Project kick-off: six-joint robotic arm with camera head

Our customer supplies builders of studio and filming rigs, who bolt the arm to their own tables and carts. We expect 1,500 arms a year. It is a middle-priced product: cost matters, but a shaking picture loses the sale.

**Motion**
- Reach 1300 mm from shoulder axis to last wrist axis; payload 10 kg, centred up to 120 mm beyond the tool face.
- At least 100°/s at base and shoulder, and 150°/s elsewhere.
- A full turn each way at every joint; the elbow needs 145° each way from straight.
- No visible shake in the picture.

**Fits**
- Base: four M8 bolts and two 8 mm pins on a 170 mm circle, within a 210 mm footprint.
- Tool face: ISO 9409-1-50-4-M6, with 24 V at 0.6 A, two outputs and four inputs beside it.
- The camera's cage has four M5 threads, 89 x 24 mm apart. Its lens motors ride on two 15 mm rods, 60 mm apart and 85 mm from the lens axis.
- The builder's cabinet supplies 48 V, 25 A and a two-wire serial line.
- The camera's thirteen cables (five power, 5 mm; five coaxial, 2.2 mm; three data, about 5 mm) must reach the ground and follow full wrist turns.

**Safety and surroundings**
- The crew works beside it without a fence: contact within ISO/TS 15066.
- If power fails, every joint must hold without software, and the tool may sink 50 mm at most.
- The crew changes cameras often. A camera with loose clamps must not fall.
- IP54, up to 40 °C.

**Handling**
- No more than 45 kg with camera.
- A rig builder must be able to exchange a failed joint on site with hand tools.

Processes and suppliers are open.

---

**1. What the shoulder and elbow must hold**

The worst case is a level arm with the payload pointing outward. I choose 612 mm from shoulder to elbow, 572 mm to the first wrist axis, and 116 mm to the last: 1300 mm in all. The payload then sits √(116² + 212²) = 242 mm from the first wrist axis.

- Shoulder: 10 × 9.81 × 1.426 = 140 N m, plus about 122 N m for the arm itself: 262 N m.
- Elbow: 10 × 9.81 × 0.814 = 80 N m, plus about 43 N m: 123 N m.
- First wrist joint: 10 × 9.81 × 0.242 = 24 N m, plus about 3 N m: 27 N m.

The arm's own shares are estimates until links are weighed.

**2. Three joint sizes**

One size throughout would save tooling. But a large joint weighs some 6 kg more than a small one, and three at the wrist add about 3 × 6 × 9.81 × 1.2 = 212 N m at the shoulder. So base and shoulder share a large joint, the elbow has a medium one, and the wrist has three small ones. Their housings are 149, 114 and 86 mm across.

**3. Gears without play**

A direct motor loses at once: the large one gives 4.3 N m. A planetary gear with 3 arcminutes of play moves the camera 1300 × 0.00087 = 1.1 mm. I take strain wave gears, 100:1, with frameless motors and crossed roller bearings.

| Joint | Needed | Continuous | Peak | Speed |
|---|---|---|---|---|
| Base, shoulder | 262 N m (shoulder) | 280 N m | 330 N m | 120°/s |
| Elbow | 123 N m | 133 N m | 150 N m | 180°/s |
| Wrist | 27 N m | 35 N m | 56 N m | 180°/s |

The large motor gives 4.3 × 100 × 0.7 = 301 N m, so its gear sets the limit. Its back EMF at full speed is 0.24 × 209 × √(2/3) = 41 V, under the 48 V supply. At full reach the shoulder has only 330 − 262 = 68 N m left for acceleration, and the elbow 150 − 123 = 27 N m, so moves there start gently.

Each joint reads its angle on both motor and output. A steady bearing at the rear of the cable tube keeps a tilt of the output bearing from reading as rotation.

**4. A brake that needs no software**

A friction brake in the large joint would need a coil that overcomes its 258 N spring. Instead, a 2 W solenoid holds up a 4 mm pin. Without power, the pin drops between the eight teeth of a light ring, which slips between two linings. The large one slips at 258 × 0.35 × 2 × 0.0243 = 4.4 N m, against 262 / 100 = 2.6 N m of standing load.

Eight teeth let the motor turn up to 45°, or 0.45° at the joint. With shoulder, elbow and first wrist joint adding up, the tool face sinks 0.00785 × (1332 + 720 + 148) = 17 mm before the pins catch. The time the pins take to drop, and the linings' slip until the fall is stopped, add to that. Without gear friction the slip is 0.45° × 2.6 / (4.4 − 2.6) = 0.65° at the shoulder. In the same way the elbow's linings, with 1.98 against 1.23 N m, slip 0.74°, and those of the first wrist joint, with 0.67 against 0.27 N m, 0.3°. That is 25 mm more, or 42 mm in all. Four teeth would double it to some 85 mm, against the 50 mm allowed. Whether the pins' drop, with the slip that it adds, keeps within the other 8 mm, and whether they still catch at full speed, is to be tested. All this counts from standstill: an arm that is being lowered runs on further while the linings slip. Each board's 12 V converter shuts off below 42 V, so that the pins drop once the supply is cut. A motor coasting at full speed feeds back 41 V; whether tolerances and a falling arm's extra speed leave it under 42 V has to be worked out.

**5. Links from tube**

Cast links would need long dies and cores. Sawn aluminium tube needs only turned ends and six holes. The upper tube is 108 x 3 mm, and 10 kg at 1426 mm bends it enough to lower the tool 0.5 mm; at 85 mm across it would be 1 mm. The forearm is 85 x 2.5 mm and adds 0.3 mm.

The tubes are glued over 28 mm. For a brake stop I allow 800 N m of twist in the upper joint, since gear friction and the blow add to the 440 N m at which the linings slip: 800,000 / (2π × 51.5² × 28) = 1.7 MPa in the glue. Three headed dowels back each bond. These bonds don't come apart for service.

**6. Connections that open on site**

Screws outside the flanges would widen the arm. At the large and medium joints, two 7075 aluminium clamp halves with two screws draw 30° flanks together. Twenty face teeth take the torque: 800 N m at 57.5 mm radius is 14 kN, or 700 N a tooth. Their 30° slopes also push the flanges apart with up to 14 / tan 30° = 24 kN; the clamp's hold against this is yet to be calculated. One wider tooth sets the orientation. The small joints have eight radial M3 screws. A stretched rubber band covers each connection.

**7. Housings and covers for 1,500 arms**

The six housings are tees in A356, 9,000 castings a year. Gravity dies suit that number, and accept the sand core that opens the room around the motor; pressure casting would break it. Seats are then machined and the outside powder coated. Foot, shoulder cone and elbow bend are A356 castings too.

The caps are moulded ASA. Shafts, flanges and motor carriers are turned; plates, washers and toothed rings are laser cut; gaskets are die cut. Reducers, motors, bearings, seals, encoders, solenoids, sockets and screws are bought.

**8. Two separate cable routes**

Power and serial wires run from board to board through hollow shafts of 22, 17 and 13 mm bore. They are gripped on both sides of each joint and lie slack between, mostly in a coil that shares the twist.

The camera's cables total about 170 mm² of section; a 13 mm bore has 133 mm². They therefore run outside in a braid. A strap on the last housing parts the slack: 550 mm follows the last joint, and a 965 mm loop follows the other two wrist joints. From the forearm strap the loom falls loose to the ground.

**9. A camera that can't slide out**

The adapter has a 58 mm dovetail with two lock screws. A sprung pin behind it and a stop screw in front hold the plate when both locks are slack. Two bridges carry the rods and pass the four M5 cage screws.

**10. Heat and current**

The large brake plate is screwed to four bosses of the housing and carries the board's heat into it. I estimate 44 K over ambient at rated load. At 40 °C that is 84 °C, which would burn a hand on the housing. So the drive reads a sensor on its board and parks the joint before the housing passes 60 °C, which a hand bears for a short touch. The cost is long holds at full reach: the 20 K left at 40 °C allow about √(20/44) × 280 = 189 N m without end, against the 262 N m needed there.

At full speed and rated load, shoulder and elbow take about 19 and 13 A. When both lift like that, the controller must slow the path to about three quarters to stay within 25 A.

**Order of assembly**

1. Build each motor with its shaft, bearings, end shield and brake.
2. Bond the cable tube in the output bearing; screw on the flexible cup.
3. Fit bearing, gear ring and motor to the housing; tighten the twelve through screws.
4. Add output flange, brake plate, encoder rings, solenoid and board.
5. Glue and pin the tubes to their fittings. Join the modules from the foot upward; pull each band over.
6. Plug the wires, fit grommets, close caps and foot cover.
7. Mount adapter, camera, straps and loom.

For service, take off the caps, unplug the wires, pull the bands aside, open the connections on both sides and exchange the joint. A worn gear also means an exchange joint.

**Check against the brief**

- Reach: met, 612 + 572 + 116 = 1300 mm.
- Payload: met by calculation at the first wrist joint, 27 of 35 N m; not shown at shoulder and elbow, where 262 of 280 and 123 of 133 N m rest on estimated weights. Own weight, and the tilting load on the output bearings, must be confirmed before release.
- Speed: met for single joints with nobody near and a scanner in place, 120 and 180°/s; missed beside the crew, where 0.5 m/s at the tool face leaves the shoulder 0.5 / 1.332 = 0.38 rad/s, about 22°/s, at full reach, or 18°/s with the lens outward; missed too when shoulder and elbow lift the full load together, at about 90 and 135°/s. Does the customer accept this, or can the cabinet give (19 + 13) × 100/120 = 27 A and the wrists' share? The arm's base socket, supply wires and their plugs are rated for 27 A in all, so they would then have to be larger.
- Travel: met at the joints, 360° each way, elbow 165°. A table under the arm blocks part of the shoulder's turn, and the camera can meet the forearm in some poses. There are no hard stops, so the controller alone prevents this and protects the wires. After a power cut the encoders can't tell one full turn from the next; how it keeps count is still to be settled.
- Shake: to be tested, once the arm's lowest natural frequency has been calculated.
- Base: met, 186 of 210 mm across, on four M8 bolts and two 8 mm pins at 170 mm.
- Tool face, its supply and signals: met, four M6 on 50 mm; 24 V at 0.6 A, two outputs and four inputs on an M8 socket.
- Cage threads and rods: met, M5 at 89 x 24 mm; 15 mm rods 60 mm apart, 85 mm from the lens axis.
- Supply: met, 48 V, 25 A and an RS-485 pair, with the slowing named above.
- Camera cables: full wrist turns aren't shown. Each winds up about π × (86 + 20) = 333 mm, so two take 666 of the loop's 965 mm; whether the rest spans the wrist in every pose needs a sum. The cables' life is to be tested. They last longest well inside those turns, and the tail must lie free when the base turns.
- Contact: missed at full speed; slower, to be tested. It is sensed from motor current, without a force sensor. The shoulder moves the tool face at up to 2.09 × 1.332 = 2.8 m/s; a chest bears about 0.5 m/s. So the controller keeps the tool face to 0.5 m/s unless a safety scanner, which looks beyond the arm's reach, reports that nobody is near. But the lens front can stand 1.57 m from the shoulder axis and then does 0.38 × 1.57 = 0.6 m/s, so the limit must apply there. The scanner's range, its place on each rig and a safe path for its signal have to be worked out.
- Power failure: holding without software is met by calculation, 4.4 against 2.6 N m at the shoulder's motor. Sinking from standstill is to be tested: the gaps between the teeth and the slip take 17 + 25 = 42 of the 50 mm by calculation, and the pins' drop time adds to that. Sinking is missed if power fails while the arm is lowered at full speed: at full reach the payload alone turns the shoulder ½ × 10 × 1.426² × 2.09² / (440 − 262) = 0.25 rad further, some 330 mm at the tool face. It is missed at 0.5 m/s too: 0.38 instead of 2.09 rad/s still turns the shoulder 0.008 rad further, or 11 mm, and 42 + 11 = 53 mm.
- Loose camera: met, blocked both ways, by a 5 mm pin that overlaps the adapter by 3.8 mm and by an M5 stop screw.
- IP54: to be tested. The large caps have no screw over 168° of their rim; if they leak there, they need a fifth. The foot cover needs a gasket, which isn't in the model yet.
- 40 °C: missed for long holds at full reach, which would take the housing to 40 + 44 × (262/280)² = 79 °C by estimate. The joint parks at 60 °C instead, and cuts such holds short wherever it is warmer than 60 − 39 = 21 °C; how long the arm can hold before it must park is to be tested. The customer must say whether shorter holds will do; if not, the large housing needs more cooling surface. The smaller joints' heat is not estimated yet.
- Mass: 35.9 kg specified with camera. My sum of links is heavier, 32.3 + 7 = 39.3 kg; both meet 45 kg, to be weighed.
- Exchange on site: hand tools suffice, hex keys of 2 to 4 mm and a cutter for the wires' ties; to be tried.
- Cost: not costed; due before release.

**Open points**

The model that follows has no scanner, no gasket for the foot cover, and no socket, wires and plugs for more than 27 A.

- Full speed waits for the scanner, and the model's release for the tests of sinking and of the temperature limit, the clamps' hold, the arm's own weight, the output bearings' tilting load and the cost.
- It also waits for the customer's answer on current, which may change the base socket, supply wires and their plugs, and on shorter holds, which may change the large housing.
- The customer must also say whether the 50 mm count for an arm that is moving when power fails. Until then it stays a miss: the brakes' rings need more than eight teeth, and the arm a lower speed for lowering.

design.py (build123d, millimetres) builds the pieces and their assembly, and ends with product, the parts list, where each made piece names the folder of its shop programs. Its other words: bodies: what moves as one, the first standing still; joins: how the copies of a body hold; joints: a tree, each at 0 in the pose drawn; couples: gears, screws, belts and cables; order: each copy with the way it comes from, and how far; show: about six seconds of the product at work; stands: false if it is held, hung or bolted down; mounted: what a wall, door or bench holds; yearly: how many are made in a year; spec: the ratings, loads, sizes and flows of such a product; drives: what moves each axis; tools: tool points with their payload; harnesses: wires and cables with their ends, holds and runs, cut to length. Part 1 of 4:

FILE: design.py
"""Six-axis collaborative arm, 1300 mm and 10 kg, with a caged cinema camera under its tool flange."""

import functools
import math
from collections import defaultdict, namedtuple
from types import SimpleNamespace

from build123d import *


# Links
SHOULDER_HEIGHT = 147
UPPER_ARM = 612
FOREARM = 572
ELBOW_STEP = 128
TOOL_REACH = 92

UPPER_LEAN = 24.5
FOREARM_RISE = 7.5
WRIST_RISE = 5
TOOL_SWING = 26
CAMERA_PAN = 103
ELBOW_TRAVEL = 165  # each way from straight: the controller's limit where the arm folds on itself; there is no stop

# Metric screws: pitch, clearance hole, socket head, counterbore, key
PITCH = {2: 0.4, 2.5: 0.45, 3: 0.5, 4: 0.7, 5: 0.8, 6: 1, 8: 1.25}
CLEAR = {2: 2.4, 2.5: 2.9, 3: 3.4, 4: 4.5, 5: 5.5, 6: 6.6, 8: 9}
HEAD = {2: 3.8, 2.5: 4.5, 3: 5.5, 4: 7, 5: 8.5, 6: 10, 8: 13}
SINK = {2: 4.3, 2.5: 5, 3: 6, 4: 7.5, 5: 9, 6: 11, 8: 15}
KEY = {2: 1.5, 2.5: 2, 3: 2.5, 4: 3, 5: 4, 6: 5, 8: 6}

# Common to all joints
SEAM_SLANT = 10
TOP_SLANT = 6
CAP_TAPER = 4
CAP_BEAD = 1.7
CAP_SKIRT = 0.9
GASKET = 2
GASKET_GAP = 1.3
BAND = 1.3
GLIDE = 2
BAND_SQUEEZE = 0.25
BAND_STRETCH = 0.06
GEAR_RATIO = 100
GEAR_EFFICIENCY = 0.7
GEAR_SCREWS = 12
GEAR_DOWEL_ANGLE = 165
KEEPER_ANGLE = 75
OUTPUT_SCREWS = 8
OUTPUT_PINS = 4
SCREW_WASHER = 2
O_RING_SQUEEZE = 0.25
BEARING_WIDTH = 7
SEAL_WIDTH = 4
WAVE_GAP = 1
CLUTCH_FACE = 4.5
CLUTCH_FLAT = 1
CLUTCH_GAP = 1.3
RETAINER = 1.1
RETAINER_GROOVE = 0.6
RETAINER_LAND = 1.3
PRELOAD_RING = 0.8
LINING = 0.5
BRAKE_RING = 1.5
BRAKE_TEETH = 8
BRAKE_TOOTH = 7
BRAKE_PLATE = 3
PIN_D = 4
PIN_STROKE = 2.5
SOLENOID_D = 12
SOLENOID_HEIGHT = 13
SOLENOID_ANGLE = 90
LEAD_ANGLE = -40
LEAD_NOTCH = 10
BRAKE_POST = 8
POST_STUD = 8
POST_THREAD = 5.8
SEAT_R = 62.5
SEAT_BOSS = (11, 16, 1.5)  # width, height, and what the spot face takes off
SEAT_SPOT = 13.5
SEAT_SCREW = (4, 10)
BOARD_POST = 3
BOARD = 1.6
BUS_NOTCH = 7
GROMMET_HEAD = 1.2
GROMMET_LIP = 0.8
TRANSISTOR_ROW = 6.3
THERMAL_PAD = (6, 17, 2.5)
PLANE_PAD = (14, 14, 3.5)
PLANE_PAD_AT = (-30, -34)
ENCODER_RING = 2
ENCODER_SETTING = 0.6
ENCODER_CHIP = 0.9
RING_GAP = 0.5
HALL_ROWS = 3.6  # from the master track to the nonius track of the iC-MU and iC-MU150
DISC_GAP = 1.9
DISC_WIDTH = 5
DISC_SKIRT = (1.2, 1.5)

# Clamped connection of the large and medium joints
FLANK = 30
RIM_LAND = 2.4
RIM_DEPTH = 3.5
RIM_WIDTH = 9
FACE_TEETH = 20
TOOTH_DEPTH = 1.5
TOOTH_GAP = 0.3
ODD_TOOTH = 3
CLAMP_SLIT = 1.5

# Screwed connection of the small joints
SPIGOT_D = 73
SPIGOT_BORE = 60
SPIGOT_LENGTH = 8
SPIGOT_SCREWS = 8
SPIGOT_SCREW_AT = 4.2
SMALL_BAND = 8.5

# Tubes and elbow
UPPER_D = 108
UPPER_WALL = 3
FORE_D = 85
FORE_WALL = 2.5
BOND_LENGTH = 28
BOND_GAP = 0.05
TUBE_SKIM = 0.5
TUBE_SPIGOT_WALL = 4
TUBE_DOWEL = (4, 7)
TUBE_DOWEL_HEAD = (6, 2)
TUBE_DOWEL_PLAY = 0.4
BEND_DOWEL_SEAT = 46.8
TUBE_DOWEL_AT = 12
TUBE_DOWEL_ANGLES = (110, 180, 250)
CONE_LENGTH = 40
ELBOW_COLLAR = 12
WRIST_COLLAR = 44
WRIST_BEAD = (1.5, 6, 5)  # height, land and slope
BEND_END = 58
BEND_D = 102
BEND_COLLAR_D = 111
BEND_COLLAR = (66, 78)
BEND_MOUTH = 90
TUBE_CLIP_AT = 72

# Foot
FOOT_D = 186
FOOT_EDGE = 1.2
FOOT_ROOM = 140
FOOT_BOLTS = 170
FOOT_BOLT_HOLE = 8.5
FOOT_BOLT_SEAT = 7
COVER_D = 156
COVER = 1.5
COVER_SEAT = 4
FOOT_CEILING = 46
SOCKET_FACE = 76
SOCKET_HEIGHT = 24
SOCKET_BAY = (34, 6)  # side and corner radius
SOCKET_FLANGE = (21.6, 2.5)  # M17 square flange receptacle
SOCKET_SCREWS = 16
SOCKET_BORE = 15
SOCKET_REACH = 10
SOCKET_SEAL = (15.5, 1.5)
P_CLIP = (8, 1, 9)  # width, thickness, and from the bundle to the screw
P_CLIP_ANGLE = 150
CLIP_HEIGHT = 11

# Tool face to ISO 9409-1-50-4-M6
TOOL_SPIGOT = 63
TOOL_PROUD = 6.5
TOOL_RECESS = 31.5
TOOL_RECESS_DEPTH = 6.2
TOOL_BOLTS = 50
TOOL_FLOOR = 11.5
TOOL_SOCKET_Z = 16.5
TOOL_SOCKET_FACE = 41.5
TOOL_BOARD_D = 56
TOOL_TIE_AT = -2
TOOL_PINS = {"AI0": "white", "AI1": "brown", "DI1": "green", "DI0": "yellow", "+24V": "grey", "DO1": "pink", "DO0": "blue", "GND": "red"}

# Camera mount; x along the lens, z = 0 on the tool face
ADAPTER_NECK = -27
ADAPTER_END = -41
ADAPTER_D = 106
ADAPTER_FLATS = 87
ADAPTER_FLAT_ANGLES = (60, 120, 240, 300)
ADAPTER_FLOOR = -9.6
ADAPTER_POCKET = (68, 21)
ADAPTER_LIPS = 66  # the dovetail's lips end square
ADAPTER_RIB = 6  # the safety pin's track between the pockets
POCKET_ROUND = 6
DOVETAIL_TOP = -33
DOVETAIL_END = -48
DOVETAIL_LIFT = 0.7
DOVETAIL_WIDTH = 58
DOVETAIL_ANGLE = 60
DOVETAIL_X = (-100, 63)
DOVETAIL_NOSE = (16, 20.5)  # length and half width of the tapered rear end
DOVETAIL_POCKETS = ((-54, 0), (24, 48))
DOVETAIL_POCKET = (30, 11)  # width and depth
CATCH_X = -63
CATCH_D = 5
CATCH_THREAD = 10
CATCH_LENGTH = 14
CATCH_STROKE = 4.5
CATCH_RAMP = 25
CATCH_GROOVE = 12
END_STOP = (57, 14)
LOCK_SCREWS = 96
BRIDGE_X = (12, -77)
BRIDGE = (15, 92, 28)
BRIDGE_ROUND = 8
BRIDGE_SCREWS = 24
ROD_D = 15  # 15 mm lightweight rod standard: 60 mm apart and 85 mm from the optical axis
ROD_SPACING = 60
ROD_TO_LENS = 85
ROD_WALL = 2
ROD_X = (-92, 150)
ROD_Z = -64
BRIDGE_Z = DOVETAIL_END - BRIDGE[2] / 2
CAGE_TOP = DOVETAIL_END - BRIDGE[2]
CAGE_PLATE = 10
BODY_X = (-105, 28)
BODY_Z = (-197, CAGE_TOP - CAGE_PLATE)
BODY_WIDTH = 114
LENS_Z = ROD_Z - ROD_TO_LENS
LENS_GEARS = (55, 69)
LENS_MESH = 73.3
POWER_PLATE = (-135, BODY_X[0]), (-52, 38), (-194, -108)
REAR_BOX = (-176, POWER_PLATE[0][0]), (-52, -4), (-194, -140)
RADIO = (-171, -152), (30, 46), (-188, -132)
SENDER = (-60, 20), (-90, -BODY_WIDTH / 2 - CAGE_PLATE), (-216, -134)
LOOM_D = 20
LOOM_CLAMP = Location(Plane((-98, -72, -63), z_dir=(3, -8, -6)))
STRAP_AT = 300
STRAP_ANGLE = 50
STRAP_EYE = (FORE_D + LOOM_D) / 2 + 1
WRIST_STRAP_Z = -48.5
WRIST_STRAP_ANGLE = -70
INNER_EYE = Pos(84, 0, -13) * Rot(0, 0, 10) * Rot(0, 45, 0)
GUIDE_BEND = 60
GUIDE_RADIUS = 46
OUTER_EYE = INNER_EYE * Pos(GUIDE_RADIUS, 0, 0) * Rot(0, GUIDE_BEND, 0) * Pos(-GUIDE_RADIUS, 0, 0)

UP = (Align.CENTER, Align.CENTER, Align.MIN)
DOWN = (Align.CENTER, Align.CENTER, Align.MAX)
FLIP = Rot(180, 0, 0)


def sin(angle):
    return math.sin(math.radians(angle))


def cos(angle):
    return math.cos(math.radians(angle))


def tan(angle):
    return math.tan(math.radians(angle))


# A wave spring: width and thickness of its strip, its waves, and how far it is squeezed when fitted
Wave = namedtuple("Wave", "width strip waves squeeze")


def joint_size(**given):
    """One size of joint module with its levels. Its frame: z along the axis toward the cap, x out of the port."""
    s = SimpleNamespace(**given)
    s.port_r = s.r - 0.5
    s.mouth_r = s.r - s.wall
    s.mouth_z = s.neck + GLIDE - s.out
    s.collar_z = s.neck - s.out - (0 if s.clamp_screw else 0.3)
    s.seam = round(s.r + 3 - s.r * tan(SEAM_SLANT))
    s.roller_z = s.flange - s.out
    s.cup_z = s.roller_z + s.roller_width
    s.spline_z = s.cup_z + s.cup_drop
    s.support_z = s.spline_z + s.spline_width
    s.front_z = s.support_z + SEAL_WIDTH + 1.2
    s.floor_z = s.support_z + s.floor
    s.stack_z = s.floor_z + 1.2 + s.overhang
    s.winding_top = s.stack_z + s.stack + s.overhang
    s.shield_z = s.winding_top + 2.2
    s.shield_top = s.shield_z + 3
    s.rear_z = s.shield_top - 1 - WAVE_GAP - BEARING_WIDTH
    s.hub_z = s.shield_top - 0.6
    s.retainer_z = s.hub_z + RETAINER_LAND + s.lift
    s.spring_z = s.retainer_z + RETAINER
    s.preload_z = s.spring_z + CLUTCH_GAP
    s.star_z = s.preload_z + PRELOAD_RING + LINING
    s.clutch_top = s.star_z + BRAKE_RING + LINING
    s.plate_z = s.shield_top + BRAKE_POST + s.lift
    s.board_z = s.plate_z + BRAKE_PLATE + BOARD_POST
    s.ring_z = s.board_z - ENCODER_CHIP - RING_GAP - ENCODER_RING
    s.hub_top = s.ring_z - ENCODER_SETTING
    s.steady_z = s.hub_top - 0.2 - s.steady[2]
    s.hall_r = s.nonius[0] * s.nonius[1] / math.pi - HALL_ROWS / 2
    s.disc_r = s.disc_seat / 2 + DISC_SKIRT[0]
    s.pin_r = s.disc_r + 0.8 + SOLENOID_D / 2
    s.web_r = s.gear * 1.27 + 0.9
    s.gland_r = s.o_ring[0] / 2 + s.o_ring[1]
    s.gland = s.o_ring[1] * (1 - O_RING_SQUEEZE)
    s.post_r = (s.support_d + s.stator_d) / 4
    s.plate_r = s.support_d / 2
    s.tie_x = s.plate_r - BUS_NOTCH - 4
    s.hub_r = s.journal / 2 + 2
    s.lead_r = s.stator_d / 2 - s.stator_rim - 1.3
    s.seal_d = s.journal + 7
    s.race_d = s.journal + 12
    s.rotor_wave_d = s.race_d - 0.4 - s.rotor_wave.width
    s.clutch_wave_d = 2 * s.hub_r + 0.6 + s.clutch_wave.width
    s.rated = min(round(s.motor_torque * GEAR_RATIO * GEAR_EFFICIENCY), s.gear_limit)
    s.phase_amps = round(s.rated / (GEAR_RATIO * GEAR_EFFICIENCY * s.torque_constant), 1)
    if s.clamp_screw:
        s.clamp_r = s.r - BAND
        s.clamp_screw_r = s.clamp_r - HEAD[s.clamp_screw] / 2 - 1.2
        s.rim_r = round(s.clamp_screw_r - HEAD[s.clamp_screw] / 2 - 1.6)
    return s


# Torques in N m. gear_limit: the mean load that the gear bears without end. torque_constant: for each ampere rms, wound so
# that the back EMF at full speed is 41 V or less. The joints' peaks take 4.7, 2.1 and 0.8 N m of their motors.
# nonius: pole pairs and pole width of the output encoder's master track, and the ring's diameter. steady: the cable tube's rear bearing.
# post_angles: the board's screws; stand_angles: the end shield's; peg_angles: the board's dowels; seat_angles: the housing's seats for the brake plate.
LARGE = joint_size(
    name="Large", r=74.5, out=89, port=87, top=88, neck=7, blend=4,
    cap_round=10, cap_wall=2.5, cap_screw=4, cap_circle=137, cap_angles=(33, 96, -96, -33),
    wall=5, clamp_screw=5, flange=15, recess=6, tube_d=26, tube_bore=22, board_d=122,
    roller_d=112, roller_width=22.5, roller_circle=80, flange_circle=56, flange_screw=(8, 25),
    gear=32, spline_d=110, spline_width=14, gear_circle=100, gear_screw=(5, 60), cup_drop=23.8,
    boss_d=52, boss=6.8, cup_circle=40, cup_screws=8, cup_screw=(8, 20), cam_hub=6.2, nose=34, journal=40,
    cup_pin=(4, 10), cup_pins=4, cup_pin_circle=40,
    stator_d=100, stator_bore=75, stator_rim=2.5, stack=28, overhang=6, slots=24, rotor_bore=62,
    support_d=112, floor=11.5, post=3, gear_dowel=(5, 45), keeper=25, o_ring=(86, 1.5),
    nonius=(64, 1.28, 55), disc_seat=64, steady=(25, 37, 7), lift=3, flange_pin=(6, 16), pin_circle=66,
    post_angles=(20, 155, 246), stand_angles=(110, 235, 342), peg_angles=(135, 306), peg=28, seat_angles=(62, 120, 240, 298),
    rotor_wave=Wave(3, 0.6, 5, 0.85), clutch_wave=Wave(3, 0.6, 5, 0.8),
    gear_kind="high-torque ", gear_limit=280, peak=330, speed=120, motor_torque=4.3, motor_peak=12, torque_constant=0.24,
    bus_amps=24, phase_wire="AWG14 PTFE", lead_length=42, bus_tail=27, shaft_tail=29, bus_notch=20, bundle=7.2,
    shaft_socket=(-51, 0), port_socket=(28, 43), motor_socket=(-3, -43.5),
    grams=dict(spline=445, cup=178, cam=230, outer=720, inner=700, stack=475, windings=370, rotor=250),
)
MEDIUM = joint_size(
    name="Medium", r=57, out=68, port=74, top=69, neck=6, blend=4,
    cap_round=8, cap_wall=2.2, cap_screw=3, cap_circle=105, cap_angles=(42, 140, -140, -42),
    wall=4.5, clamp_screw=4, flange=12, recess=4, tube_d=21, tube_bore=17, board_d=100,
    roller_d=85, roller_width=18.5, roller_circle=61, flange_circle=43, flange_screw=(6, 20),
    gear=25, spline_d=85, spline_width=10, gear_circle=75, gear_screw=(4, 50), cup_drop=21.8,
    boss_d=40, boss=5.3, cup_circle=30, cup_screws=10, cup_screw=(5, 16), cam_hub=5.2, nose=28, journal=30,
    cup_pin=(3, 8), cup_pins=5, cup_pin_circle=34,
    stator_d=85, stator_bore=63, stator_rim=2.2, stack=18, overhang=5.5, slots=18, rotor_bore=51,
    support_d=96, floor=10, post=3, gear_dowel=(4, 40), keeper=20, o_ring=(66, 1),
    nonius=(32, 1.5, 33.5), disc_seat=43, steady=(20, 27, 4), lift=0, flange_pin=(5, 14), pin_circle=50,
    post_angles=(20, 155, 238), stand_angles=(110, 215, 342), peg_angles=(126, 272), peg=24, seat_angles=(),
    rotor_wave=Wave(2.6, 0.45, 5, 0.7), clutch_wave=Wave(3, 0.5, 4, 0.95),
    gear_kind="high-torque ", gear_limit=140, peak=150, speed=180, motor_torque=1.9, motor_peak=5.3, torque_constant=0.16,
    bus_amps=5.5, phase_wire="AWG16 PTFE", lead_length=35, bus_tail=26, shaft_tail=19, bus_notch=18, bundle=4.3,
    shaft_socket=(-32, 0), port_socket=(21, 34), motor_socket=(-7, -32.5),
    grams=dict(spline=210, cup=84, cam=110, outer=330, inner=335, stack=235, windings=210, rotor=130),
)
SMALL = joint_size(
    name="Small", r=43, out=62, port=54, top=54, neck=1.5, blend=3,
    cap_round=7, cap_wall=2, cap_screw=3, cap_circle=78, cap_angles=(60, 180, -60),
    wall=3.5, clamp_screw=0, flange=8, recess=0, tube_d=16, tube_bore=13, board_d=74,
    roller_d=70, roller_width=16.5, roller_circle=50, flange_circle=35, flange_screw=(4, 16),
    gear=20, spline_d=70, spline_width=7.5, gear_circle=62, gear_screw=(3, 45), cup_drop=21.3,
    boss_d=32, boss=4.3, cup_circle=24, cup_screws=8, cup_screw=(4, 12), cam_hub=4.7, nose=22, journal=25,
    stator_d=60, stator_bore=43, stator_rim=1.8, stack=10, overhang=4.5, slots=18, rotor_bore=33,
    support_d=70, floor=8, post=2.5, gear_dowel=(4, 35), keeper=16, o_ring=(54, 1),
    nonius=(32, 1.28, 29), disc_seat=38, steady=(15, 21, 4), lift=0, flange_pin=None, cup_pin=None,
    post_angles=(20, 155, 260), stand_angles=(115, 235, 342), peg_angles=(135, 282), peg=24, seat_angles=(),
    rotor_wave=Wave(2.5, 0.4, 4, 0.85), clutch_wave=Wave(3, 0.35, 4, 0.7),
    gear_kind="", gear_limit=49, peak=56, speed=180, motor_torque=0.5, motor_peak=1.4, torque_constant=0.091,
    bus_amps=2.4, phase_wire="AWG20 PTFE", lead_length=35, bus_tail=15, shaft_tail=16, bus_notch=12, bundle=3.2,
    shaft_socket=(-29.5, 0), port_socket=(14, 25), motor_socket=(-4.4, -22.3),
    grams=dict(spline=140, cup=56, cam=72, outer=200, inner=205, stack=70, windings=72, rotor=38),
)
SIZES = (LARGE, MEDIUM, SMALL)
FOOT_HEIGHT = SHOULDER_HEIGHT - LARGE.out
BASE_SOCKET = Pos(0, SOCKET_FACE, SOCKET_HEIGHT) * Rot(-90, 0, 0)
P_CLIP_SCREW = LARGE.rim_r - (RIM_WIDTH + RIM_DEPTH) / 2
BEND_RIM = MEDIUM.out - ELBOW_STEP
TOOL_LENGTH = TOOL_REACH - SMALL.out
UPPER_TUBE = UPPER_ARM - LARGE.port - CONE_LENGTH - MEDIUM.port - ELBOW_COLLAR
FORE_TUBE = FOREARM - (BEND_MOUTH - BOND_LENGTH) - SMALL.port - WRIST_COLLAR


# ---------------------------------------------------------------- features

# A pattern of like holes. Each place has its origin in the mouth and z out of the metal.
# kind: "plain", "tap" or "ream"; head: (diameter, depth) of a counterbore; cone: diameter of a countersink.
Holes = namedtuple("Holes", "name places d depth kind through head cone pitch", defaults=("plain", False, None, 0, None))


def polar(r, angle):
    return r * cos(angle), r * sin(angle)


def at_angles(r, angles, z=0, turn=Location()):
    return [Pos(*polar(r, a), z) * turn for a in angles]


def circle_of(count, d, z=0, start=0, turn=Location()):
    return at_angles(d / 2, [start + k * 360 / count for k in range(count)], z, turn)


def radial(count, r, z):
    """Places on a cylinder that look outward."""
    return [Rot(0, 0, (k + 0.5) * 360 / count) * Pos(r, 0, z) * Rot(0, 90, 0) for k in range(count)]


def thread_depth(d, engaged):
    return round(engaged + 1.5 * PITCH[d] + 0.1, 1)


def tap_drill(holes):
    """Diameter and depth of the hole under a thread."""
    pitch = holes.pitch or PITCH[holes.d]
    return round(holes.d - pitch, 2), holes.depth + (0 if holes.through else round(1.5 * pitch + 0.1, 1))


def drill(*patterns):
    for holes in patterns:
        with Locations(*holes.places):
            Cylinder(holes.d / 2, holes.depth, align=DOWN, mode=Mode.SUBTRACT)
            if holes.kind == "tap" and not holes.through:
                d, depth = tap_drill(holes)
                Cylinder(d / 2, depth, align=DOWN, mode=Mode.SUBTRACT)
            if holes.head:
                Cylinder(holes.head[0] / 2, holes.head[1], align=DOWN, mode=Mode.SUBTRACT)
            if holes.cone:
                Cone(holes.d / 2, holes.cone / 2, (holes.cone - holes.d) / 2, align=DOWN, mode=Mode.SUBTRACT)


def seats(holes):
    """Where the heads of the screws in these holes bear."""
    return [place * Pos(0, 0, -holes.head[1] if holes.head else 0) for place in holes.places]


def corners(profile):
    """The points of an outline whose corners are (r, z) or (r, z, chamfer)."""
    points = []
    for k, (r, z, *cut) in enumerate(profile):
        for other in (profile[k - 1], profile[(k + 1) % len(profile)]) if cut else ():
            share = cut[0] / math.dist((r, z), other[:2])
            points.append((r + (other[0] - r) * share, z + (other[1] - z) * share))
        if not cut:
            points.append((r, z))
    return points


def outline(points, plane=Plane.XY):
    with BuildSketch(plane, mode=Mode.PRIVATE) as sketch:
        with BuildLine():
            Polyline(*corners(points), close=True)
        make_face()
    return sketch.sketch


def turned(profile, mode=Mode.ADD, axis=Axis.Z):
    """Revolves a profile of (radius, length along the axis)."""
    plane = Plane.XZ if axis == Axis.Z else Plane.ZX
    revolve(outline(profile, plane), axis=axis, mode=mode)


def ring(bore, d, z0, z1):
    return [(bore / 2, z0), (d / 2, z0), (d / 2, z1), (bore / 2, z1)]


def make_turned(profile, *holes):
    with BuildPart() as piece:
        turned(profile)
        drill(*holes)
    return piece.part


def port_face(s):
    """The port's mating plane, z out of the port."""
    return Location(Plane((s.port, 0, 0), x_dir=(0, 0, 1), z_dir=(1, 0, 0)))


def seam_plane(s, lift=0):
    return Plane((0, 0, s.seam), x_dir=(cos(SEAM_SLANT), 0, sin(SEAM_SLANT)), z_dir=(-sin(SEAM_SLANT), 0, cos(SEAM_SLANT))).offset(lift)


def clamp_rim(s, z, way, proud=0):
    """Outside of a clamp flange, from its face at z to the end of its neck; way: the side on which the metal lies."""
    root = s.rim_r - RIM_DEPTH
    return [(s.rim_r, z - way * proud), (s.rim_r, z + way * RIM_LAND), (root, z + way * (RIM_LAND + RIM_DEPTH * tan(FLANK))), (root, z + way * s.neck)]


def tooth_prisms(s, face, tip, root):
    """Radial prisms with 30 degree flanks whose apex lies TOOTH_DEPTH under face; the first is wider and sets the orientation."""
    prisms = []
    for k in range(FACE_TEETH):
        a, b = ((z + TOOTH_DEPTH) / tan(FLANK) + (0 if k else ODD_TOOTH / 2) for z in (tip, root))
        section = [(b, root), (-b, root), (-a, tip), *([(a, tip)] if a else [])]
        start = s.rim_r - RIM_WIDTH - 1
        prism = Solid.extrude(Face(Wire.make_polygon([(start, y, z) for y, z in section])), (RIM_WIDTH + 2, 0, 0))
        prisms.append(face * Rot(0, 0, k * 360 / FACE_TEETH) * prism)
    return prisms


def cut_cavities(s, face):
    add(tooth_prisms(s, face, -TOOTH_DEPTH, 0.5), mode=Mode.SUBTRACT)


def cut_teeth(s, face):
    """Leaves the teeth standing on a rim that was turned proud; face: the mating flange's, z toward this piece."""
    layer = face * Pos(0, 0, -TOOTH_DEPTH + 0.2) * Solid.make_cylinder(s.rim_r + 0.5, TOOTH_DEPTH - 0.2 + TOOTH_GAP)
    add(layer.cut(*tooth_prisms(s, face, -TOOTH_DEPTH, 0.5)), mode=Mode.SUBTRACT)


def toothed_rim(s, z):
    """Bore, face and outside of a toothed flange whose metal lies above z."""
    proud = TOOTH_DEPTH - TOOTH_GAP
    return [(s.rim_r - RIM_WIDTH, z - proud), *clamp_rim(s, z, 1, proud)]


def spigot(z):
    """A small joint's spigot under z, 0.04 clear in its port, and the band's seat above it."""
    r, seat = SPIGOT_D / 2 - 0.02, SMALL.r - BAND
    return [(SPIGOT_BORE / 2, z - SPIGOT_LENGTH, 0.5), (r, z - SPIGOT_LENGTH, 0.6), (r, z), (seat, z), (seat, z + SMALL.neck)]


def spigot_threads(face):
    places = [face * p for p in radial(SPIGOT_SCREWS, SPIGOT_D / 2, -SPIGOT_SCREW_AT)]
    return Holes("spigot threads", places, 3, (SPIGOT_D - SPIGOT_BORE) / 2 + 0.5, "tap", True)


def port_screws(face):
    r = SMALL.r - BAND + 0.2
    places = [face * p for p in radial(SPIGOT_SCREWS, r, -SPIGOT_SCREW_AT)]
    return Holes("port screws", places, 3.2, r - SPIGOT_D / 2 + 0.5, through=True, cone=7.6)


# ---------------------------------------------------------------- housing and cap


def housing_bore(s):
    """Mouth, output bearing seat, room for the cup with an O-ring's gland at each end, and the seats of circular spline and stator support."""
    pilot = s.cup_z - 7
    web = [(s.gland_r, s.cup_z), (s.gland_r, s.cup_z + s.gland), (s.web_r, s.cup_z + s.gland), (s.web_r, s.spline_z - s.gland), (s.gland_r, s.spline_z - s.gland), (s.gland_r, s.spline_z)]
    seat = [(s.spline_d / 2 + 0.01, s.support_z - 1, 0.5), (s.support_d / 2 + 0.01, s.support_z - 1)] if s.support_d > s.spline_d else []
    return [
        (s.mouth_r, s.mouth_z), (s.mouth_r, pilot), (s.roller_d / 2 + 0.01, pilot, 0.6), (s.roller_d / 2 + 0.01, s.cup_z),
        *web, (s.spline_d / 2 + 0.01, s.spline_z), *seat,
        (s.support_d / 2 + 0.01, s.floor_z - 0.5), (s.support_d / 2 + 0.5, s.floor_z),
    ]


def port_outside(s):
    """From the port's face back to its full diameter."""
    if s.clamp_screw:
        return [*clamp_rim(s, s.port, -1), (s.port_r, s.port - s.neck)]
    return [(s.r - BAND, s.port), (s.r - BAND, s.port - SMALL_BAND), (s.port_r, s.port - SMALL_BAND)]


def port_bore(s):
    """Radius and depth of the port's machined bore."""
    return (s.rim_r - RIM_WIDTH, s.neck + s.wall) if s.clamp_screw else (SPIGOT_D / 2, SPIGOT_LENGTH + 1)


@functools.cache
def housing_skin(name, stock=0):
    """The tee of barrel and port, with stock on its three ends."""
    s = next(size for size in SIZES if size.name == name)
    with BuildPart(mode=Mode.PRIVATE) as skin:
        with Locations(Pos(0, 0, s.mouth_z - stock) * Rot(0, 0, 180)):
            Cylinder(s.r, s.out + s.top + 20, align=UP)
        with Locations(Rot(0, 90, 0)):
            Cylinder(s.port_r, s.port + stock, align=UP)
        fillet(skin.edges().filter_by(GeomType.BSPLINE), s.blend)
        split(bisect_by=seam_plane(s, stock), keep=Keep.BOTTOM)
    return skin.part


def housing_room(s, stock=0):
    """What the sand core leaves open round the motor and in the port."""
    r, depth = port_bore(s)
    sleeve, barrel = s.support_d / 2 + s.wall, min(s.r + 1, s.port - depth - 2.2)
    with BuildPart(mode=Mode.PRIVATE) as room:
        turned(ring(0, 2 * (s.port_r - s.wall - 0.5) if s.clamp_screw else 2 * r - 3, 0, s.port - depth), axis=Axis.X)
        turned(ring(0, 2 * (r - stock), s.port - depth, s.port + stock), axis=Axis.X)
        turned([(0, -s.out), (barrel, -s.out), (barrel, s.spline_z - 6), (sleeve, s.spline_z), (sleeve, s.floor_z), (0, s.floor_z)], Mode.SUBTRACT)
        with Locations(Pos(0, 0, s.floor_z) * Rot(0, 0, 180)):
            Cylinder(s.mouth_r, s.top + 10 - s.floor_z, align=UP)
        boss = (s.cap_circle - s.support_d) / 2 - 0.6 if s.cap_screw == 3 else 4.5
        for angle in s.cap_angles:
            foot = max(s.floor_z, cap_seat(s, angle) - 16) if abs(angle) < 90 else s.floor_z
            with BuildSketch(Plane.XY.offset(foot).rotated((0, 0, angle))):
                with Locations((s.cap_circle / 2 + 0.5, 0)):
                    SlotCenterToCenter(1, 2 * boss)
            extrude(amount=s.top + 20, mode=Mode.SUBTRACT)
        width, height, spot = SEAT_BOSS
        for angle in s.seat_angles:
            with BuildSketch(Plane.XY.offset(s.plate_z + spot).rotated((0, 0, angle))):
                with Locations((SEAT_R + 5, 0)):
                    SlotCenterToCenter(10, width)
            extrude(amount=-height, mode=Mode.SUBTRACT)
    return room.part


def plate_seats(s):
    """Spot-faced bosses on the wall: the large brake plate is screwed onto them and gives the board's heat to the housing"""
    (d, length), spot = SEAT_SCREW, SEAT_BOSS[2]
    return Holes("plate seats", at_angles(SEAT_R, s.seat_angles, s.plate_z + spot), d, thread_depth(d, spot + length - BRAKE_PLATE), "tap", head=(SEAT_SPOT, spot))


def cap_seat(s, angle):
    """Height of the seam under a cap screw."""
    return s.seam + s.cap_circle / 2 * cos(angle) * tan(SEAM_SLANT)


def cap_screw_z(s, angle):
    return s.top + s.cap_circle / 2 * cos(angle) * tan(TOP_SLANT) - s.cap_screw - 5


def cap_screw_seats(s):
    return [Pos(*polar(s.cap_circle / 2, angle), cap_screw_z(s, angle)) for angle in s.cap_angles]


def cap_screw_length(s, angle):
    need = cap_screw_z(s, angle) - cap_seat(s, angle) + 1.5 * s.cap_screw
    return next(n for n in (12, 16, 20, 25, 30) if n >= need)


def cap_threads(s):
    """All are tapped to one depth under their mouths on the slanted seam."""
    mouths = [cap_seat(s, angle) + 0.5 for angle in s.cap_angles]
    engaged = max(z - cap_screw_z(s, angle) + cap_screw_length(s, angle) for z, angle in zip(mouths, s.cap_angles))
    places = [Pos(*polar(s.cap_circle / 2, angle), z) for z, angle in zip(mouths, s.cap_angles)]
    return Holes("cap threads", places, s.cap_screw, thread_depth(s.cap_screw, engaged), "tap")


def gear_dowel_hole(s, face, depth, play=0):
    """One dowel, tight in the web, clocks output bearing, circular spline and stator support"""
    return Holes("gear dowel", [Pos(*polar(s.gear_circle / 2, GEAR_DOWEL_ANGLE)) * face], s.gear_dowel[0] + play, depth, "ream")


def gear_dowel_z(s):
    return (s.cup_z + s.support_z - s.gear_dowel[1]) / 2


def keeper_places(s, z):
    """Two screws that hold the output bearing to the web while gear and motor go in"""
    return circle_of(2, s.gear_circle, z, KEEPER_ANGLE, FLIP)


def web_holes(s):
    d = s.gear_screw[0]
    return [
        Holes("gear screws", circle_of(GEAR_SCREWS, s.gear_circle, s.cup_z, turn=FLIP), CLEAR[d], s.cup_drop, through=True),
        Holes("keeper screws", keeper_places(s, s.cup_z), d, thread_depth(d, gear_screw_seat(s) + s.keeper - s.cup_z), "tap"),
        gear_dowel_hole(s, Pos(0, 0, s.cup_z) * FLIP, s.cup_drop)._replace(through=True),
    ]


def make_housing(s):
    r, depth = port_bore(s)
    outside = port_outside(s)
    with BuildPart() as housing:
        add(housing_skin(s.name))
        add(housing_room(s), mode=Mode.SUBTRACT)
        turned([(0, s.mouth_z), *housing_bore(s), (0, s.floor_z)], Mode.SUBTRACT)
        turned([*outside[:-1], (s.r + 9, outside[-1][1]), (s.r + 9, s.port)], Mode.SUBTRACT, Axis.X)
        turned([(0, s.port - 0.5), (r, s.port - 0.5), (r + 0.5, s.port), (0, s.port)], Mode.SUBTRACT, Axis.X)
        drill(*web_holes(s), cap_threads(s))
        if s.seat_angles:
            drill(plate_seats(s))
        if s.clamp_screw:
            cut_cavities(s, port_face(s))
        else:
            drill(port_screws(port_face(s)))
    return housing.part


def cap_dome(s, wall):
    """The cap's tapered drum with its slanted top and round edge, less a wall."""
    low, high, r = s.seam - 0.2 * s.r - 2, s.top + 0.2 * s.r, s.r - 1.1 - wall
    with BuildPart(mode=Mode.PRIVATE) as dome:
        turned([(0, low), *[(r - (z - s.seam) * tan(CAP_TAPER), z) for z in (low, high)], (0, high)])
        split(bisect_by=Plane((0, 0, s.top - wall), z_dir=(-sin(TOP_SLANT), 0, cos(TOP_SLANT))), keep=Keep.BOTTOM)
        fillet(dome.faces().sort_by(Axis.Z)[-1].edges(), s.cap_round - wall)
    return dome.part


def cap_slots(s, width, z0, z1, draft):
    """Drafted prisms that run from each screw out through the wall: the pockets for the heads, and the bosses."""
    with BuildPart(mode=Mode.PRIVATE) as slot:
        for z in (z0, z1):
            with BuildSketch(Plane.XY.offset(z)):
                with Locations((6, 0)):
                    SlotCenterToCenter(12, width + 2 * abs(z - z0) * tan(draft))
        loft()
    return [place * Rot(0, 0, angle) * slot.part for place, angle in zip(cap_screw_seats(s), s.cap_angles)]


def cap_outside(s):
    """What the mould's cavity shapes: dome, rim bead, screw lugs, pockets and holes."""
    rim, hole, lug = seam_plane(s, GASKET_GAP), s.cap_screw / 2 + 0.2, 1.2 * s.cap_screw + 0.35
    with BuildPart(mode=Mode.PRIVATE) as cap:
        for lift, r in ((0, s.r + 0.4), (GASKET_GAP + CAP_BEAD, s.r + 0.2)):
            with BuildSketch(Plane((0, 0, s.seam + lift), rim.x_dir, rim.z_dir)):
                Ellipse(r / cos(SEAM_SLANT), r)
        loft()
        add(cap_dome(s, 0).split(rim, Keep.TOP))
        add([(seat * Pos(0, 0, -25) * Solid.make_cone(lug + 25 * tan(1), lug, 25)).split(rim, Keep.TOP) for seat in cap_screw_seats(s)])
        add(cap_slots(s, SINK[s.cap_screw] + 0.4, 0, 16, 3), mode=Mode.SUBTRACT)
        with Locations(*cap_screw_seats(s)):
            Cone(hole, hole + 25 * tan(0.6), 25, align=DOWN, mode=Mode.SUBTRACT)
    return cap.part


def cap_room(s):
    """What the mould's core shapes: the room under the dome, and the gasket's recess, whose skirt stands on the housing."""
    boss = s.cap_screw / 2 + 1.8
    with BuildPart(mode=Mode.PRIVATE) as room:
        add(cap_dome(s, s.cap_wall))
        add(cap_slots(s, SINK[s.cap_screw] + 3.4, -2, 14, 3), mode=Mode.SUBTRACT)
        add(cap_slots(s, 2 * boss, 0, -45, 1), mode=Mode.SUBTRACT)
        add(Solid.make_cylinder(s.r - CAP_SKIRT, s.top).split(seam_plane(s, GASKET_GAP), Keep.BOTTOM))
    return room.part


def make_cap(s):
    with BuildPart() as cap:
        add(cap_outside(s))
        add(cap_room(s), mode=Mode.SUBTRACT)
    return cap.part


def make_cap_gasket(s):
    """Closed-cell EPDM foam in the seam's plane, squeezed by a third: it follows the cap's warp and pushes back with 0.2 N a mm."""
    r = s.r - CAP_SKIRT - 0.3
    spots = [(x / cos(SEAM_SLANT) + 0.1, y) for x, y in (polar(s.cap_circle / 2, a) for a in s.cap_angles)]
    with BuildPart() as gasket:
        with BuildSketch():
            Ellipse(s.r / cos(SEAM_SLANT), s.r)
            Ellipse(s.mouth_r / cos(SEAM_SLANT), s.mouth_r, mode=Mode.SUBTRACT)
            with Locations(*spots):
                Circle(s.cap_screw / 2 + 2.2)
                Circle(s.cap_screw / 2 + 0.15, mode=Mode.SUBTRACT)
            Ellipse(r / cos(SEAM_SLANT), r, mode=Mode.INTERSECT)
        extrude(amount=GASKET)
    return gasket.part


def band_profile(s):
    """As it sits, stretched over a connection whose mating plane is z = 0; its edges press on the shoulder and the glide ring."""
    z0, z1 = (-s.neck, s.neck) if s.clamp_screw else (-SMALL_BAND, s.neck)
    bore, z0, z1 = s.r - BAND - BAND_SQUEEZE, z0 - BAND_SQUEEZE, z1 + BAND_SQUEEZE
    return [(bore, z0), (s.r + 0.3, z0, 0.6), (s.r + 0.3, z1, 0.6), (bore, z1)]


def band_size(s):
    """Bore, width and wall before it is stretched: 138, 105 and 78.5 on seats of 146.4, 111.4 and 83.4."""
    (_, z0), _, _, (_, z1) = band_profile(s)
    return round(4 * (s.r - BAND) / (1 + BAND_STRETCH)) / 2, round(2 * (z1 - z0) * math.sqrt(1 + BAND_STRETCH)) / 2, round(BAND + 0.4, 1)


def make_band(s):
    return make_turned(band_profile(s))


def glide_ring_profile(s):
    """Floats on the flange's collar; the band keeps it against the housing's mouth."""
    z = s.neck - s.out
    return [(s.mouth_r - 0.15, z, 0.3), (s.r - 0.3, z), (s.r - 0.3, z + GLIDE - 0.01), (s.mouth_r - 0.15, z + GLIDE - 0.01)]


def make_glide_ring(s):
    return make_turned(glide_ring_profile(s))


def clamp_profile(s):
    """The groove bears on both flanks and clears the rims' lands."""
    half, inner, floor = s.neck - 0.2, s.rim_r - RIM_DEPTH + 0.6, s.rim_r + 0.4
    mouth, root = (RIM_LAND + (s.rim_r - r) * tan(FLANK) for r in (inner, floor))
    return [(inner, -half), (s.clamp_r, -half, 0.4), (s.clamp_r, half, 0.4), (inner, half), (inner, mouth), (floor, root), (floor, -root), (inner, -mouth)]


def clamp_screw_length(s):
    return 16 if s.clamp_screw == 5 else 12


def clamp_holes(s):
    """Both halves are alike: a screw's head at one end, a thread at the other."""
    d, seat = s.clamp_screw, s.clamp_screw + 1
    engaged = clamp_screw_length(s) - seat - CLAMP_SLIT / 2
    return [
        Holes("clamp screw", [Pos(s.clamp_screw_r, seat, 0) * Rot(-90, 0, 0)], CLEAR[d], seat - CLAMP_SLIT / 2, through=True),
        Holes("clamp thread", [Pos(-s.clamp_screw_r, CLAMP_SLIT / 2, 0) * Rot(90, 0, 0)], d, thread_depth(d, engaged), "tap"),
    ]


def make_clamp_half(s):
    with BuildPart() as half:
        turned(clamp_profile(s))
        split(bisect_by=Plane.ZX.offset(CLAMP_SLIT / 2))
        with BuildSketch(Plane(clamp_holes(s)[0].places[0])):
            with Locations((5.4, 0)):
                SlotCenterToCenter(10, 2 * s.clamp_screw)
        extrude(amount=s.clamp_r, mode=Mode.SUBTRACT)
        drill(*clamp_holes(s))
    return half.part


# ---------------------------------------------------------------- inside a joint


def output_flange_profile(s):
    face, collar, pad = -s.out, s.mouth_r - 0.3, s.roller_circle / 2 - 2
    floor = face + s.recess
    if s.clamp_screw:
        rim = [(s.rim_r - RIM_WIDTH, floor), *toothed_rim(s, face)]
    else:
        rim = [(SPIGOT_BORE / 2, floor), *spigot(face)[:-1], (s.r - BAND, s.collar_z)]
    return [
        (s.tube_bore / 2, floor, 1.2), *rim, (collar, s.collar_z), (collar, s.roller_z - 1, 0.5), (pad, s.roller_z - 1), (pad, s.roller_z),
        (s.tube_d / 2 + 0.02, s.roller_z, 0.4), (s.tube_d / 2 + 0.02, floor + 2), (s.tube_bore / 2, floor + 2),
    ]


def output_flange_holes(s):
    places = circle_of(OUTPUT_SCREWS, s.flange_circle, s.recess - s.out, 180 / OUTPUT_SCREWS, FLIP)
    return Holes("bearing screws", places, CLEAR[s.flange_screw[0]], s.flange - s.recess, through=True)


def flange_pin_holes(s, z, depth):
    """Four spring pins key a clamped joint's flange to its bearing, without play."""
    return Holes("spring pins", circle_of(OUTPUT_PINS, s.pin_circle, z, turn=FLIP), s.flange_pin[0], depth)


def output_flange_pins(s):
    return flange_pin_holes(s, s.recess - s.out, s.flange - s.recess)._replace(through=True)


def make_flange_washer(s):
    """A hard ring under all eight heads, which also shuts the spring pins in."""
    d = s.flange_screw[0]
    with BuildPart() as washer:
        with BuildSketch():
            Circle(s.flange_circle / 2 + 1.375 * d)
            Circle(s.flange_circle / 2 - 1.375 * d, mode=Mode.SUBTRACT)
            with PolarLocations(s.flange_circle / 2, OUTPUT_SCREWS, 180 / OUTPUT_SCREWS):
                Circle(CLEAR[d] / 2, mode=Mode.SUBTRACT)
        extrude(amount=SCREW_WASHER)
    return washer.part


def make_output_flange(s):
    with BuildPart() as flange:
        turned(output_flange_profile(s))
        drill(output_flange_holes(s))
        if s.clamp_screw:
            drill(output_flange_pins(s))
            cut_teeth(s, Pos(0, 0, -s.out))
        else:
            drill(spigot_threads(Pos(0, 0, -s.out)))
    return flange.part


def cable_tube_profile(s):
    """Bonded 0.02 clear in the output bearing with a compound that presses apart. It pilots cup and flange, and leads the
    seal's lip up a 14 degree cone. Its end runs in the steady bearing, and carries the output encoder's ring just above it."""
    z0, z1, r, seat = s.recess + 2.3 - s.out, s.ring_z + ENCODER_RING, s.tube_d / 2 - 0.01, s.steady[0] / 2 - 0.01
    return [(s.tube_bore / 2, z0), (r, z0, 0.5), (r, s.steady_z - 2.3), (seat, s.steady_z - 0.3), (seat, z1, 0.3), (s.tube_bore / 2, z1, 0.3)]


def make_cable_tube(s):
    return make_turned(cable_tube_profile(s))

def make_cup_washer(s):
    with BuildPart() as washer:
        with BuildSketch():
            Circle(s.boss_d / 2)
            Circle(s.tube_d / 2 + 0.3, mode=Mode.SUBTRACT)
            with PolarLocations(s.cup_circle / 2, s.cup_screws):
                Circle(CLEAR[s.cup_screw[0]] / 2, mode=Mode.SUBTRACT)
        extrude(amount=SCREW_WASHER)
    return washer.part


def stator_support_profile(s):
    """Its pilot, H7/h6 and 0.03 clear in the housing, centres the rigid wave generator in the circular spline; the recess in its face is an O-ring's gland."""
    z, r, deck, relief = s.support_z, s.support_d / 2 - 0.005, s.front_z + BEARING_WIDTH, s.stator_d / 2 - 0.8
    return [
        (s.seal_d / 2, z + s.gland, 0.4), (s.gland_r, z + s.gland), (s.gland_r, z), (r, z, 0.5), (r, s.floor_z), (r - 0.15, s.floor_z + 0.5), (r - 0.15, s.shield_z, 0.3),
        (s.stator_d / 2 + 0.025, s.shield_z, 0.3), (s.stator_d / 2 + 0.025, s.stack_z), (relief, s.stack_z), (relief, deck),
        (s.race_d / 2 - 0.006, deck, 0.4), (s.race_d / 2 - 0.006, s.front_z), (s.seal_d / 2 + 0.8, s.front_z), (s.seal_d / 2, s.front_z - 0.5),
    ]


def winding_recess(s):
    """Bore, diameter, floor and top of the groove for the lower end windings."""
    return s.stator_d - 2.4 - 2 * (8 if s is SMALL else 12), s.stator_d - 2.4, s.floor_z, s.front_z + BEARING_WIDTH


def stator_support_holes(s):
    d = s.gear_screw[0]
    return [
        Holes("gear screws", circle_of(GEAR_SCREWS, s.gear_circle, s.support_z, turn=FLIP), d, thread_depth(d, 1.5 * d), "tap"),
        gear_dowel_hole(s, Pos(0, 0, s.support_z) * FLIP, round(s.cup_z - gear_dowel_z(s) + 0.6, 1), 0.05),
        Holes("shield screws", at_angles(s.post_r, s.stand_angles, s.shield_z), s.post, thread_depth(s.post, 5), "tap"),
        Holes("board dowels", at_angles(s.post_r, s.peg_angles, s.shield_z), s.post, round(s.shield_z - peg_z(s), 1), "ream"),
    ]


def peg_z(s):
    """Two dowels rise from the stator support and place brake plate and board, with its encoder chips, within 0.05 of the axis."""
    return s.board_z + BOARD + 0.4 - s.peg


def make_stator_support(s):
    with BuildPart() as support:
        turned(stator_support_profile(s))
        turned(ring(*winding_recess(s)), Mode.SUBTRACT)
        drill(*stator_support_holes(s))
    return support.part


def end_shield_profile(s):
    pilot, boss, lip = s.stator_d / 2, s.race_d / 2 + 2.5, s.shield_top - 1
    return [
        (s.race_d / 2 + 0.015, s.rear_z, 0.4), (boss, s.rear_z), (boss, s.shield_z - 1.2), (pilot, s.shield_z - 1.2, 0.4), (pilot, s.shield_z),
        (s.support_d / 2 - 0.1, s.shield_z), (s.support_d / 2 - 0.1, s.shield_top, 0.3), (s.race_d / 2 - 3, s.shield_top), (s.race_d / 2 - 3, lip), (s.race_d / 2 + 0.015, lip),
    ]


def end_shield_holes(s):
    return Holes("screws and dowels", at_angles(s.post_r, s.stand_angles + s.peg_angles, s.shield_top), s.post + 0.2, s.shield_top - s.shield_z, through=True)


def lead_notch(s, shift=0):
    """The way out for the motor's leads, open to the rim."""
    with BuildSketch(mode=Mode.PRIVATE) as notch:
        with Locations(Rot(0, 0, LEAD_ANGLE) * Pos(s.lead_r + shift + 10, 0)):
            SlotCenterToCenter(20, LEAD_NOTCH)
    return notch.sketch


def make_end_shield(s):
    with BuildPart() as shield:
        turned(end_shield_profile(s))
        drill(end_shield_holes(s))
        extrude(lead_notch(s), amount=s.shield_top, mode=Mode.SUBTRACT)
    return shield.part


def rotor_shaft_profile(s):
    """Nose 0.06 tight in the wave generator, k6 journals, the magnet ring's bonding seat, tail 0.06 tight in the brake hub.
    The tail's end is countersunk to the steady bearing's pitch circle, so that it bears on the outer ring alone."""
    bore, nose, journal, tail = s.tube_d / 2 + 0.75, s.nose / 2 + 0.03, s.journal / 2 + 0.005, s.journal / 2 - 0.97
    z0, z1, drum, step = s.spline_z, s.steady_z, s.rotor_bore / 2 - 0.03, s.journal / 2 + 1.7
    front, top, relief = s.front_z + BEARING_WIDTH, s.stack_z + s.stack, (s.steady[0] + s.steady[1]) / 4 - bore
    return [
        (bore, z0), (nose, z0, 0.5), (nose, s.support_z - 0.3, 0.3), (journal, s.support_z - 0.3, 0.4), (journal, front, 0.3), (step, front),
        (step, s.stack_z - 1, 0.3), (drum + 1.5, s.stack_z - 1), (drum + 1.5, s.stack_z), (drum, s.stack_z, 0.3), (drum, top, 0.5), (step, top, 0.5),
        (step, s.rear_z), (journal, s.rear_z, 0.3), (journal, s.hub_z, 0.3), (tail, s.hub_z, 0.2), (tail, z1, 0.3), (bore, z1, relief),
    ]


def make_rotor_shaft(s):
    return make_turned(rotor_shaft_profile(s))


def brake_hub_profile(s):
    """A wave spring on a retaining ring presses the toothed ring between two linings against the hub's flange.
    The flange's rim pilots the motor encoder's disc, and its bore holds the steady bearing, whose outer ring stands on the shaft's end."""
    bore, r, rim, seat, step = s.journal / 2 - 1, s.hub_r, s.disc_seat / 2 - 0.015, s.steady[1] / 2 - 0.006, s.steady_z + 0.2
    groove = [(r, s.retainer_z), (r - RETAINER_GROOVE, s.retainer_z), (r - RETAINER_GROOVE, s.spring_z + 0.1), (r, s.spring_z + 0.1)]
    return [
        (bore, s.hub_z, 0.4), (r, s.hub_z, 0.3), *groove, (r, s.clutch_top), (rim, s.clutch_top), (rim, s.hub_top, 0.3),
        (seat, s.hub_top, 0.3), (seat, step), (bore, step),
    ]


def hub_flats_top(s):
    """The two flats that drive the preload ring end under the toothed ring's seat."""
    return s.star_z - 0.1


def make_brake_hub(s):
    with BuildPart() as hub:
        turned(brake_hub_profile(s))
        with BuildSketch(Plane.XY.offset(s.hub_z)):
            Circle(s.hub_r + 1)
            Rectangle(3 * s.hub_r, 2 * (s.hub_r - CLUTCH_FLAT), mode=Mode.SUBTRACT)
        extrude(amount=hub_flats_top(s) - s.hub_z, mode=Mode.SUBTRACT)
    return hub.part


def make_toothed_ring(s):
    root, tip = s.hub_r + CLUTCH_FACE + 0.5, s.pin_r + 1
    with BuildPart() as star:
        with BuildSketch() as teeth:
            Circle(root)
            with PolarLocations((root - 2 + tip) / 2, BRAKE_TEETH, 180 / BRAKE_TEETH):  # a gap lies under the pin
                Rectangle(tip - root + 2, BRAKE_TOOTH)
            fillet(teeth.vertices().filter_by(lambda v: math.hypot(v.X, v.Y) < root + 0.1), 1.5)
            Circle(tip, mode=Mode.INTERSECT)
            Circle(s.hub_r + 0.12, mode=Mode.SUBTRACT)
        extrude(amount=BRAKE_RING)
    return star.part


def make_preload_ring(s):
    with BuildPart() as washer:
        with BuildSketch(mode=Mode.PRIVATE) as bore:
            Circle(s.hub_r + 0.12)
            Rectangle(3 * s.hub_r, 2 * (s.hub_r - CLUTCH_FLAT + 0.12), mode=Mode.INTERSECT)
        with BuildSketch():
            Circle(s.hub_r + CLUTCH_FACE)
            add(bore.sketch, mode=Mode.SUBTRACT)
        extrude(amount=PRELOAD_RING)
    return washer.part


def solenoid_thread(s):
    return Holes("solenoid thread", at_angles(s.pin_r, [SOLENOID_ANGLE], BRAKE_PLATE), 8, BRAKE_PLATE, "tap", True, pitch=0.5)


def board_threads(s):
    return Holes("board threads", at_angles(s.post_r, s.post_angles, BRAKE_PLATE), s.post, BRAKE_PLATE, "tap", True)


def plate_peg_holes(s):
    return Holes("board dowels", at_angles(s.post_r, s.peg_angles, BRAKE_PLATE), s.post + 0.15, BRAKE_PLATE, through=True)


def plate_screws(s):
    """Thread, length and places: the large plate lies on the housing's seats, the others on standoffs."""
    return (*SEAT_SCREW, at_angles(SEAT_R, s.seat_angles)) if s.seat_angles else (s.post, 8, at_angles(s.post_r, s.stand_angles))


def bus_notch(s):
    """The way up from the port for the bus wires and their plug."""
    with BuildSketch(mode=Mode.PRIVATE) as notch:
        with Locations((s.plate_r - BUS_NOTCH + 15, 0)):
            RectangleRounded(30, s.bus_notch, 2)
    return notch.sketch


def tie_slots(x):
    """The bridge in a board for the bus wires' tie."""
    with BuildSketch(mode=Mode.PRIVATE) as slots:
        with Locations(*[(x, side * 3) for side in (1, -1)]):
            SlotOverall(3.6, 1.6)
    return slots.sketch


def socket_pegs(s):
    """Diameter and places of the pegs of the two bus sockets: Mini-Fit, Micro-Fit or Nano-Fit."""
    mini, micro, nano = (3, 10.05, 6.3), (3, 5.82, 2.35), (1.7, 7.18, 3.75)
    kinds = {"Large": (mini, mini), "Medium": (nano, micro), "Small": (nano, nano)}[s.name]
    sockets = Pos(*s.shaft_socket), Pos(*s.port_socket) * Rot(0, 0, -90)
    return [(d, socket * Pos(ahead, side * aside)) for (d, ahead, aside), socket in zip(kinds, sockets) for side in (1, -1)]


def brake_plate_blank(s):
    d, _, screw_places = plate_screws(s)
    with BuildSketch(mode=Mode.PRIVATE) as blank:
        Circle(s.plate_r)
        with Locations(*at_angles(s.post_r, s.post_angles + s.peg_angles + s.stand_angles * (not s.seat_angles))):
            Circle(4)
        for angle in s.seat_angles:
            with Locations(Rot(0, 0, angle) * Pos(SEAT_R - 6, 0)):
                SlotCenterToCenter(12, SEAT_SPOT - 1)
        with Locations(*screw_places):
            Circle(CLEAR[d] / 2, mode=Mode.SUBTRACT)
        Circle(s.pin_r - SOLENOID_D / 2, mode=Mode.SUBTRACT)
        add([lead_notch(s, 2.5 * (s is SMALL)), bus_notch(s)], mode=Mode.SUBTRACT)
    return blank.sketch


def make_brake_plate(s):
    with BuildPart() as plate:
        extrude(brake_plate_blank(s), amount=BRAKE_PLATE)
        drill(solenoid_thread(s), board_threads(s), plate_peg_holes(s))
    return plate.part


def make_drive_board(s):
    r = s.board_d / 2
    with BuildPart() as board:
        with BuildSketch() as shape:
            Circle(r)
            add([lead_notch(s), bus_notch(s)], mode=Mode.SUBTRACT)
            with Locations(*at_angles(s.cap_circle / 2, s.cap_angles)):
                Circle(5.8, mode=Mode.SUBTRACT)
            fillet(shape.vertices().filter_by(lambda v: abs(math.hypot(v.X, v.Y) - r) < 0.01), 1)
            Circle(s.tube_bore / 2 + 0.5, mode=Mode.SUBTRACT)
            add(tie_slots(s.tie_x), mode=Mode.SUBTRACT)
            for d, peg in socket_pegs(s):
                with Locations(peg):
                    Circle(d / 2, mode=Mode.SUBTRACT)
            with Locations(polar(s.pin_r, SOLENOID_ANGLE)):
                Circle(SOLENOID_D / 2 + 0.6, mode=Mode.SUBTRACT)
            with Locations(*at_angles(s.post_r, s.post_angles)):
                Circle(CLEAR[s.post] / 2, mode=Mode.SUBTRACT)
            with Locations(*at_angles(s.post_r, s.peg_angles)):
                Circle(s.post / 2 + 0.05, mode=Mode.SUBTRACT)
        extrude(amount=BOARD)
    return board.part


# ---------------------------------------------------------------- bought parts of a joint


def gear_screw_seat(s):
    return s.support_z + 1.5 * s.gear_screw[0] - s.gear_screw[1]


def make_roller_outer_ring(s):
    p, mid, h, d = s.roller_circle / 2 + 0.25, s.roller_z + s.roller_width / 2, s.roller_width / 6, s.gear_screw[0]
    profile = [(p, s.roller_z), (s.roller_d / 2, s.roller_z, 0.5), (s.roller_d / 2, s.cup_z, 0.8), (p, s.cup_z), (p, mid + h), (p + h, mid), (p, mid - h)]
    places = circle_of(GEAR_SCREWS, s.gear_circle, s.roller_z, turn=FLIP) + keeper_places(s, s.roller_z)
    bolts = Holes("screws", places, CLEAR[d], s.roller_width, head=(SINK[d], gear_screw_seat(s) - s.roller_z))
    return make_turned(profile, bolts, gear_dowel_hole(s, Pos(0, 0, s.cup_z), 5, 0.05))


def roller_threads(s):
    return [
        Holes("flange", circle_of(OUTPUT_SCREWS, s.flange_circle, s.roller_z, 180 / OUTPUT_SCREWS, FLIP), s.flange_screw[0], s.roller_width - 6),
        Holes("cup", circle_of(s.cup_screws, s.cup_circle, s.cup_z), s.cup_screw[0], s.cup_screw[1] - s.boss),
    ]


def cup_pin_holes(s, z, depth):
    """Spring pins between the cup's screws key a clamped joint's cup to its bearing; the cup washer shuts them in."""
    return Holes("cup pins", circle_of(s.cup_pins, s.cup_pin_circle, z, 180 / s.cup_screws), s.cup_pin[0], depth)


def make_roller_inner_ring(s):
    p, mid, h = s.roller_circle / 2 - 0.25, s.roller_z + s.roller_width / 2, s.roller_width / 6
    profile = [(s.tube_d / 2, s.roller_z, 0.5), (p, s.roller_z), (p, mid - h - 0.4), (p + h + 0.4, mid), (p, mid + h + 0.4), (p, s.cup_z), (s.tube_d / 2, s.cup_z, 0.5)]
    pins = [flange_pin_holes(s, s.roller_z, s.flange_pin[1] / 2 + 0.5)] if s.flange_pin else []
    pins += [cup_pin_holes(s, s.cup_z, s.cup_pin[1] / 2 + 0.5)] if s.cup_pin else []
    return make_turned(profile, *roller_threads(s), *pins)


def make_circular_spline(s):
    r = 0.501 * 2.54 * s.gear
    profile = [(r, s.spline_z), (s.spline_d / 2, s.spline_z, 0.7), (s.spline_d / 2, s.support_z, 0.7), (r, s.support_z)]
    bolts = Holes("gear screws", circle_of(GEAR_SCREWS, s.gear_circle, s.support_z), s.gear_screw[0] + 0.5, s.spline_width)
    return make_turned(profile, bolts, gear_dowel_hole(s, Pos(0, 0, s.support_z), s.spline_width, 0.05))
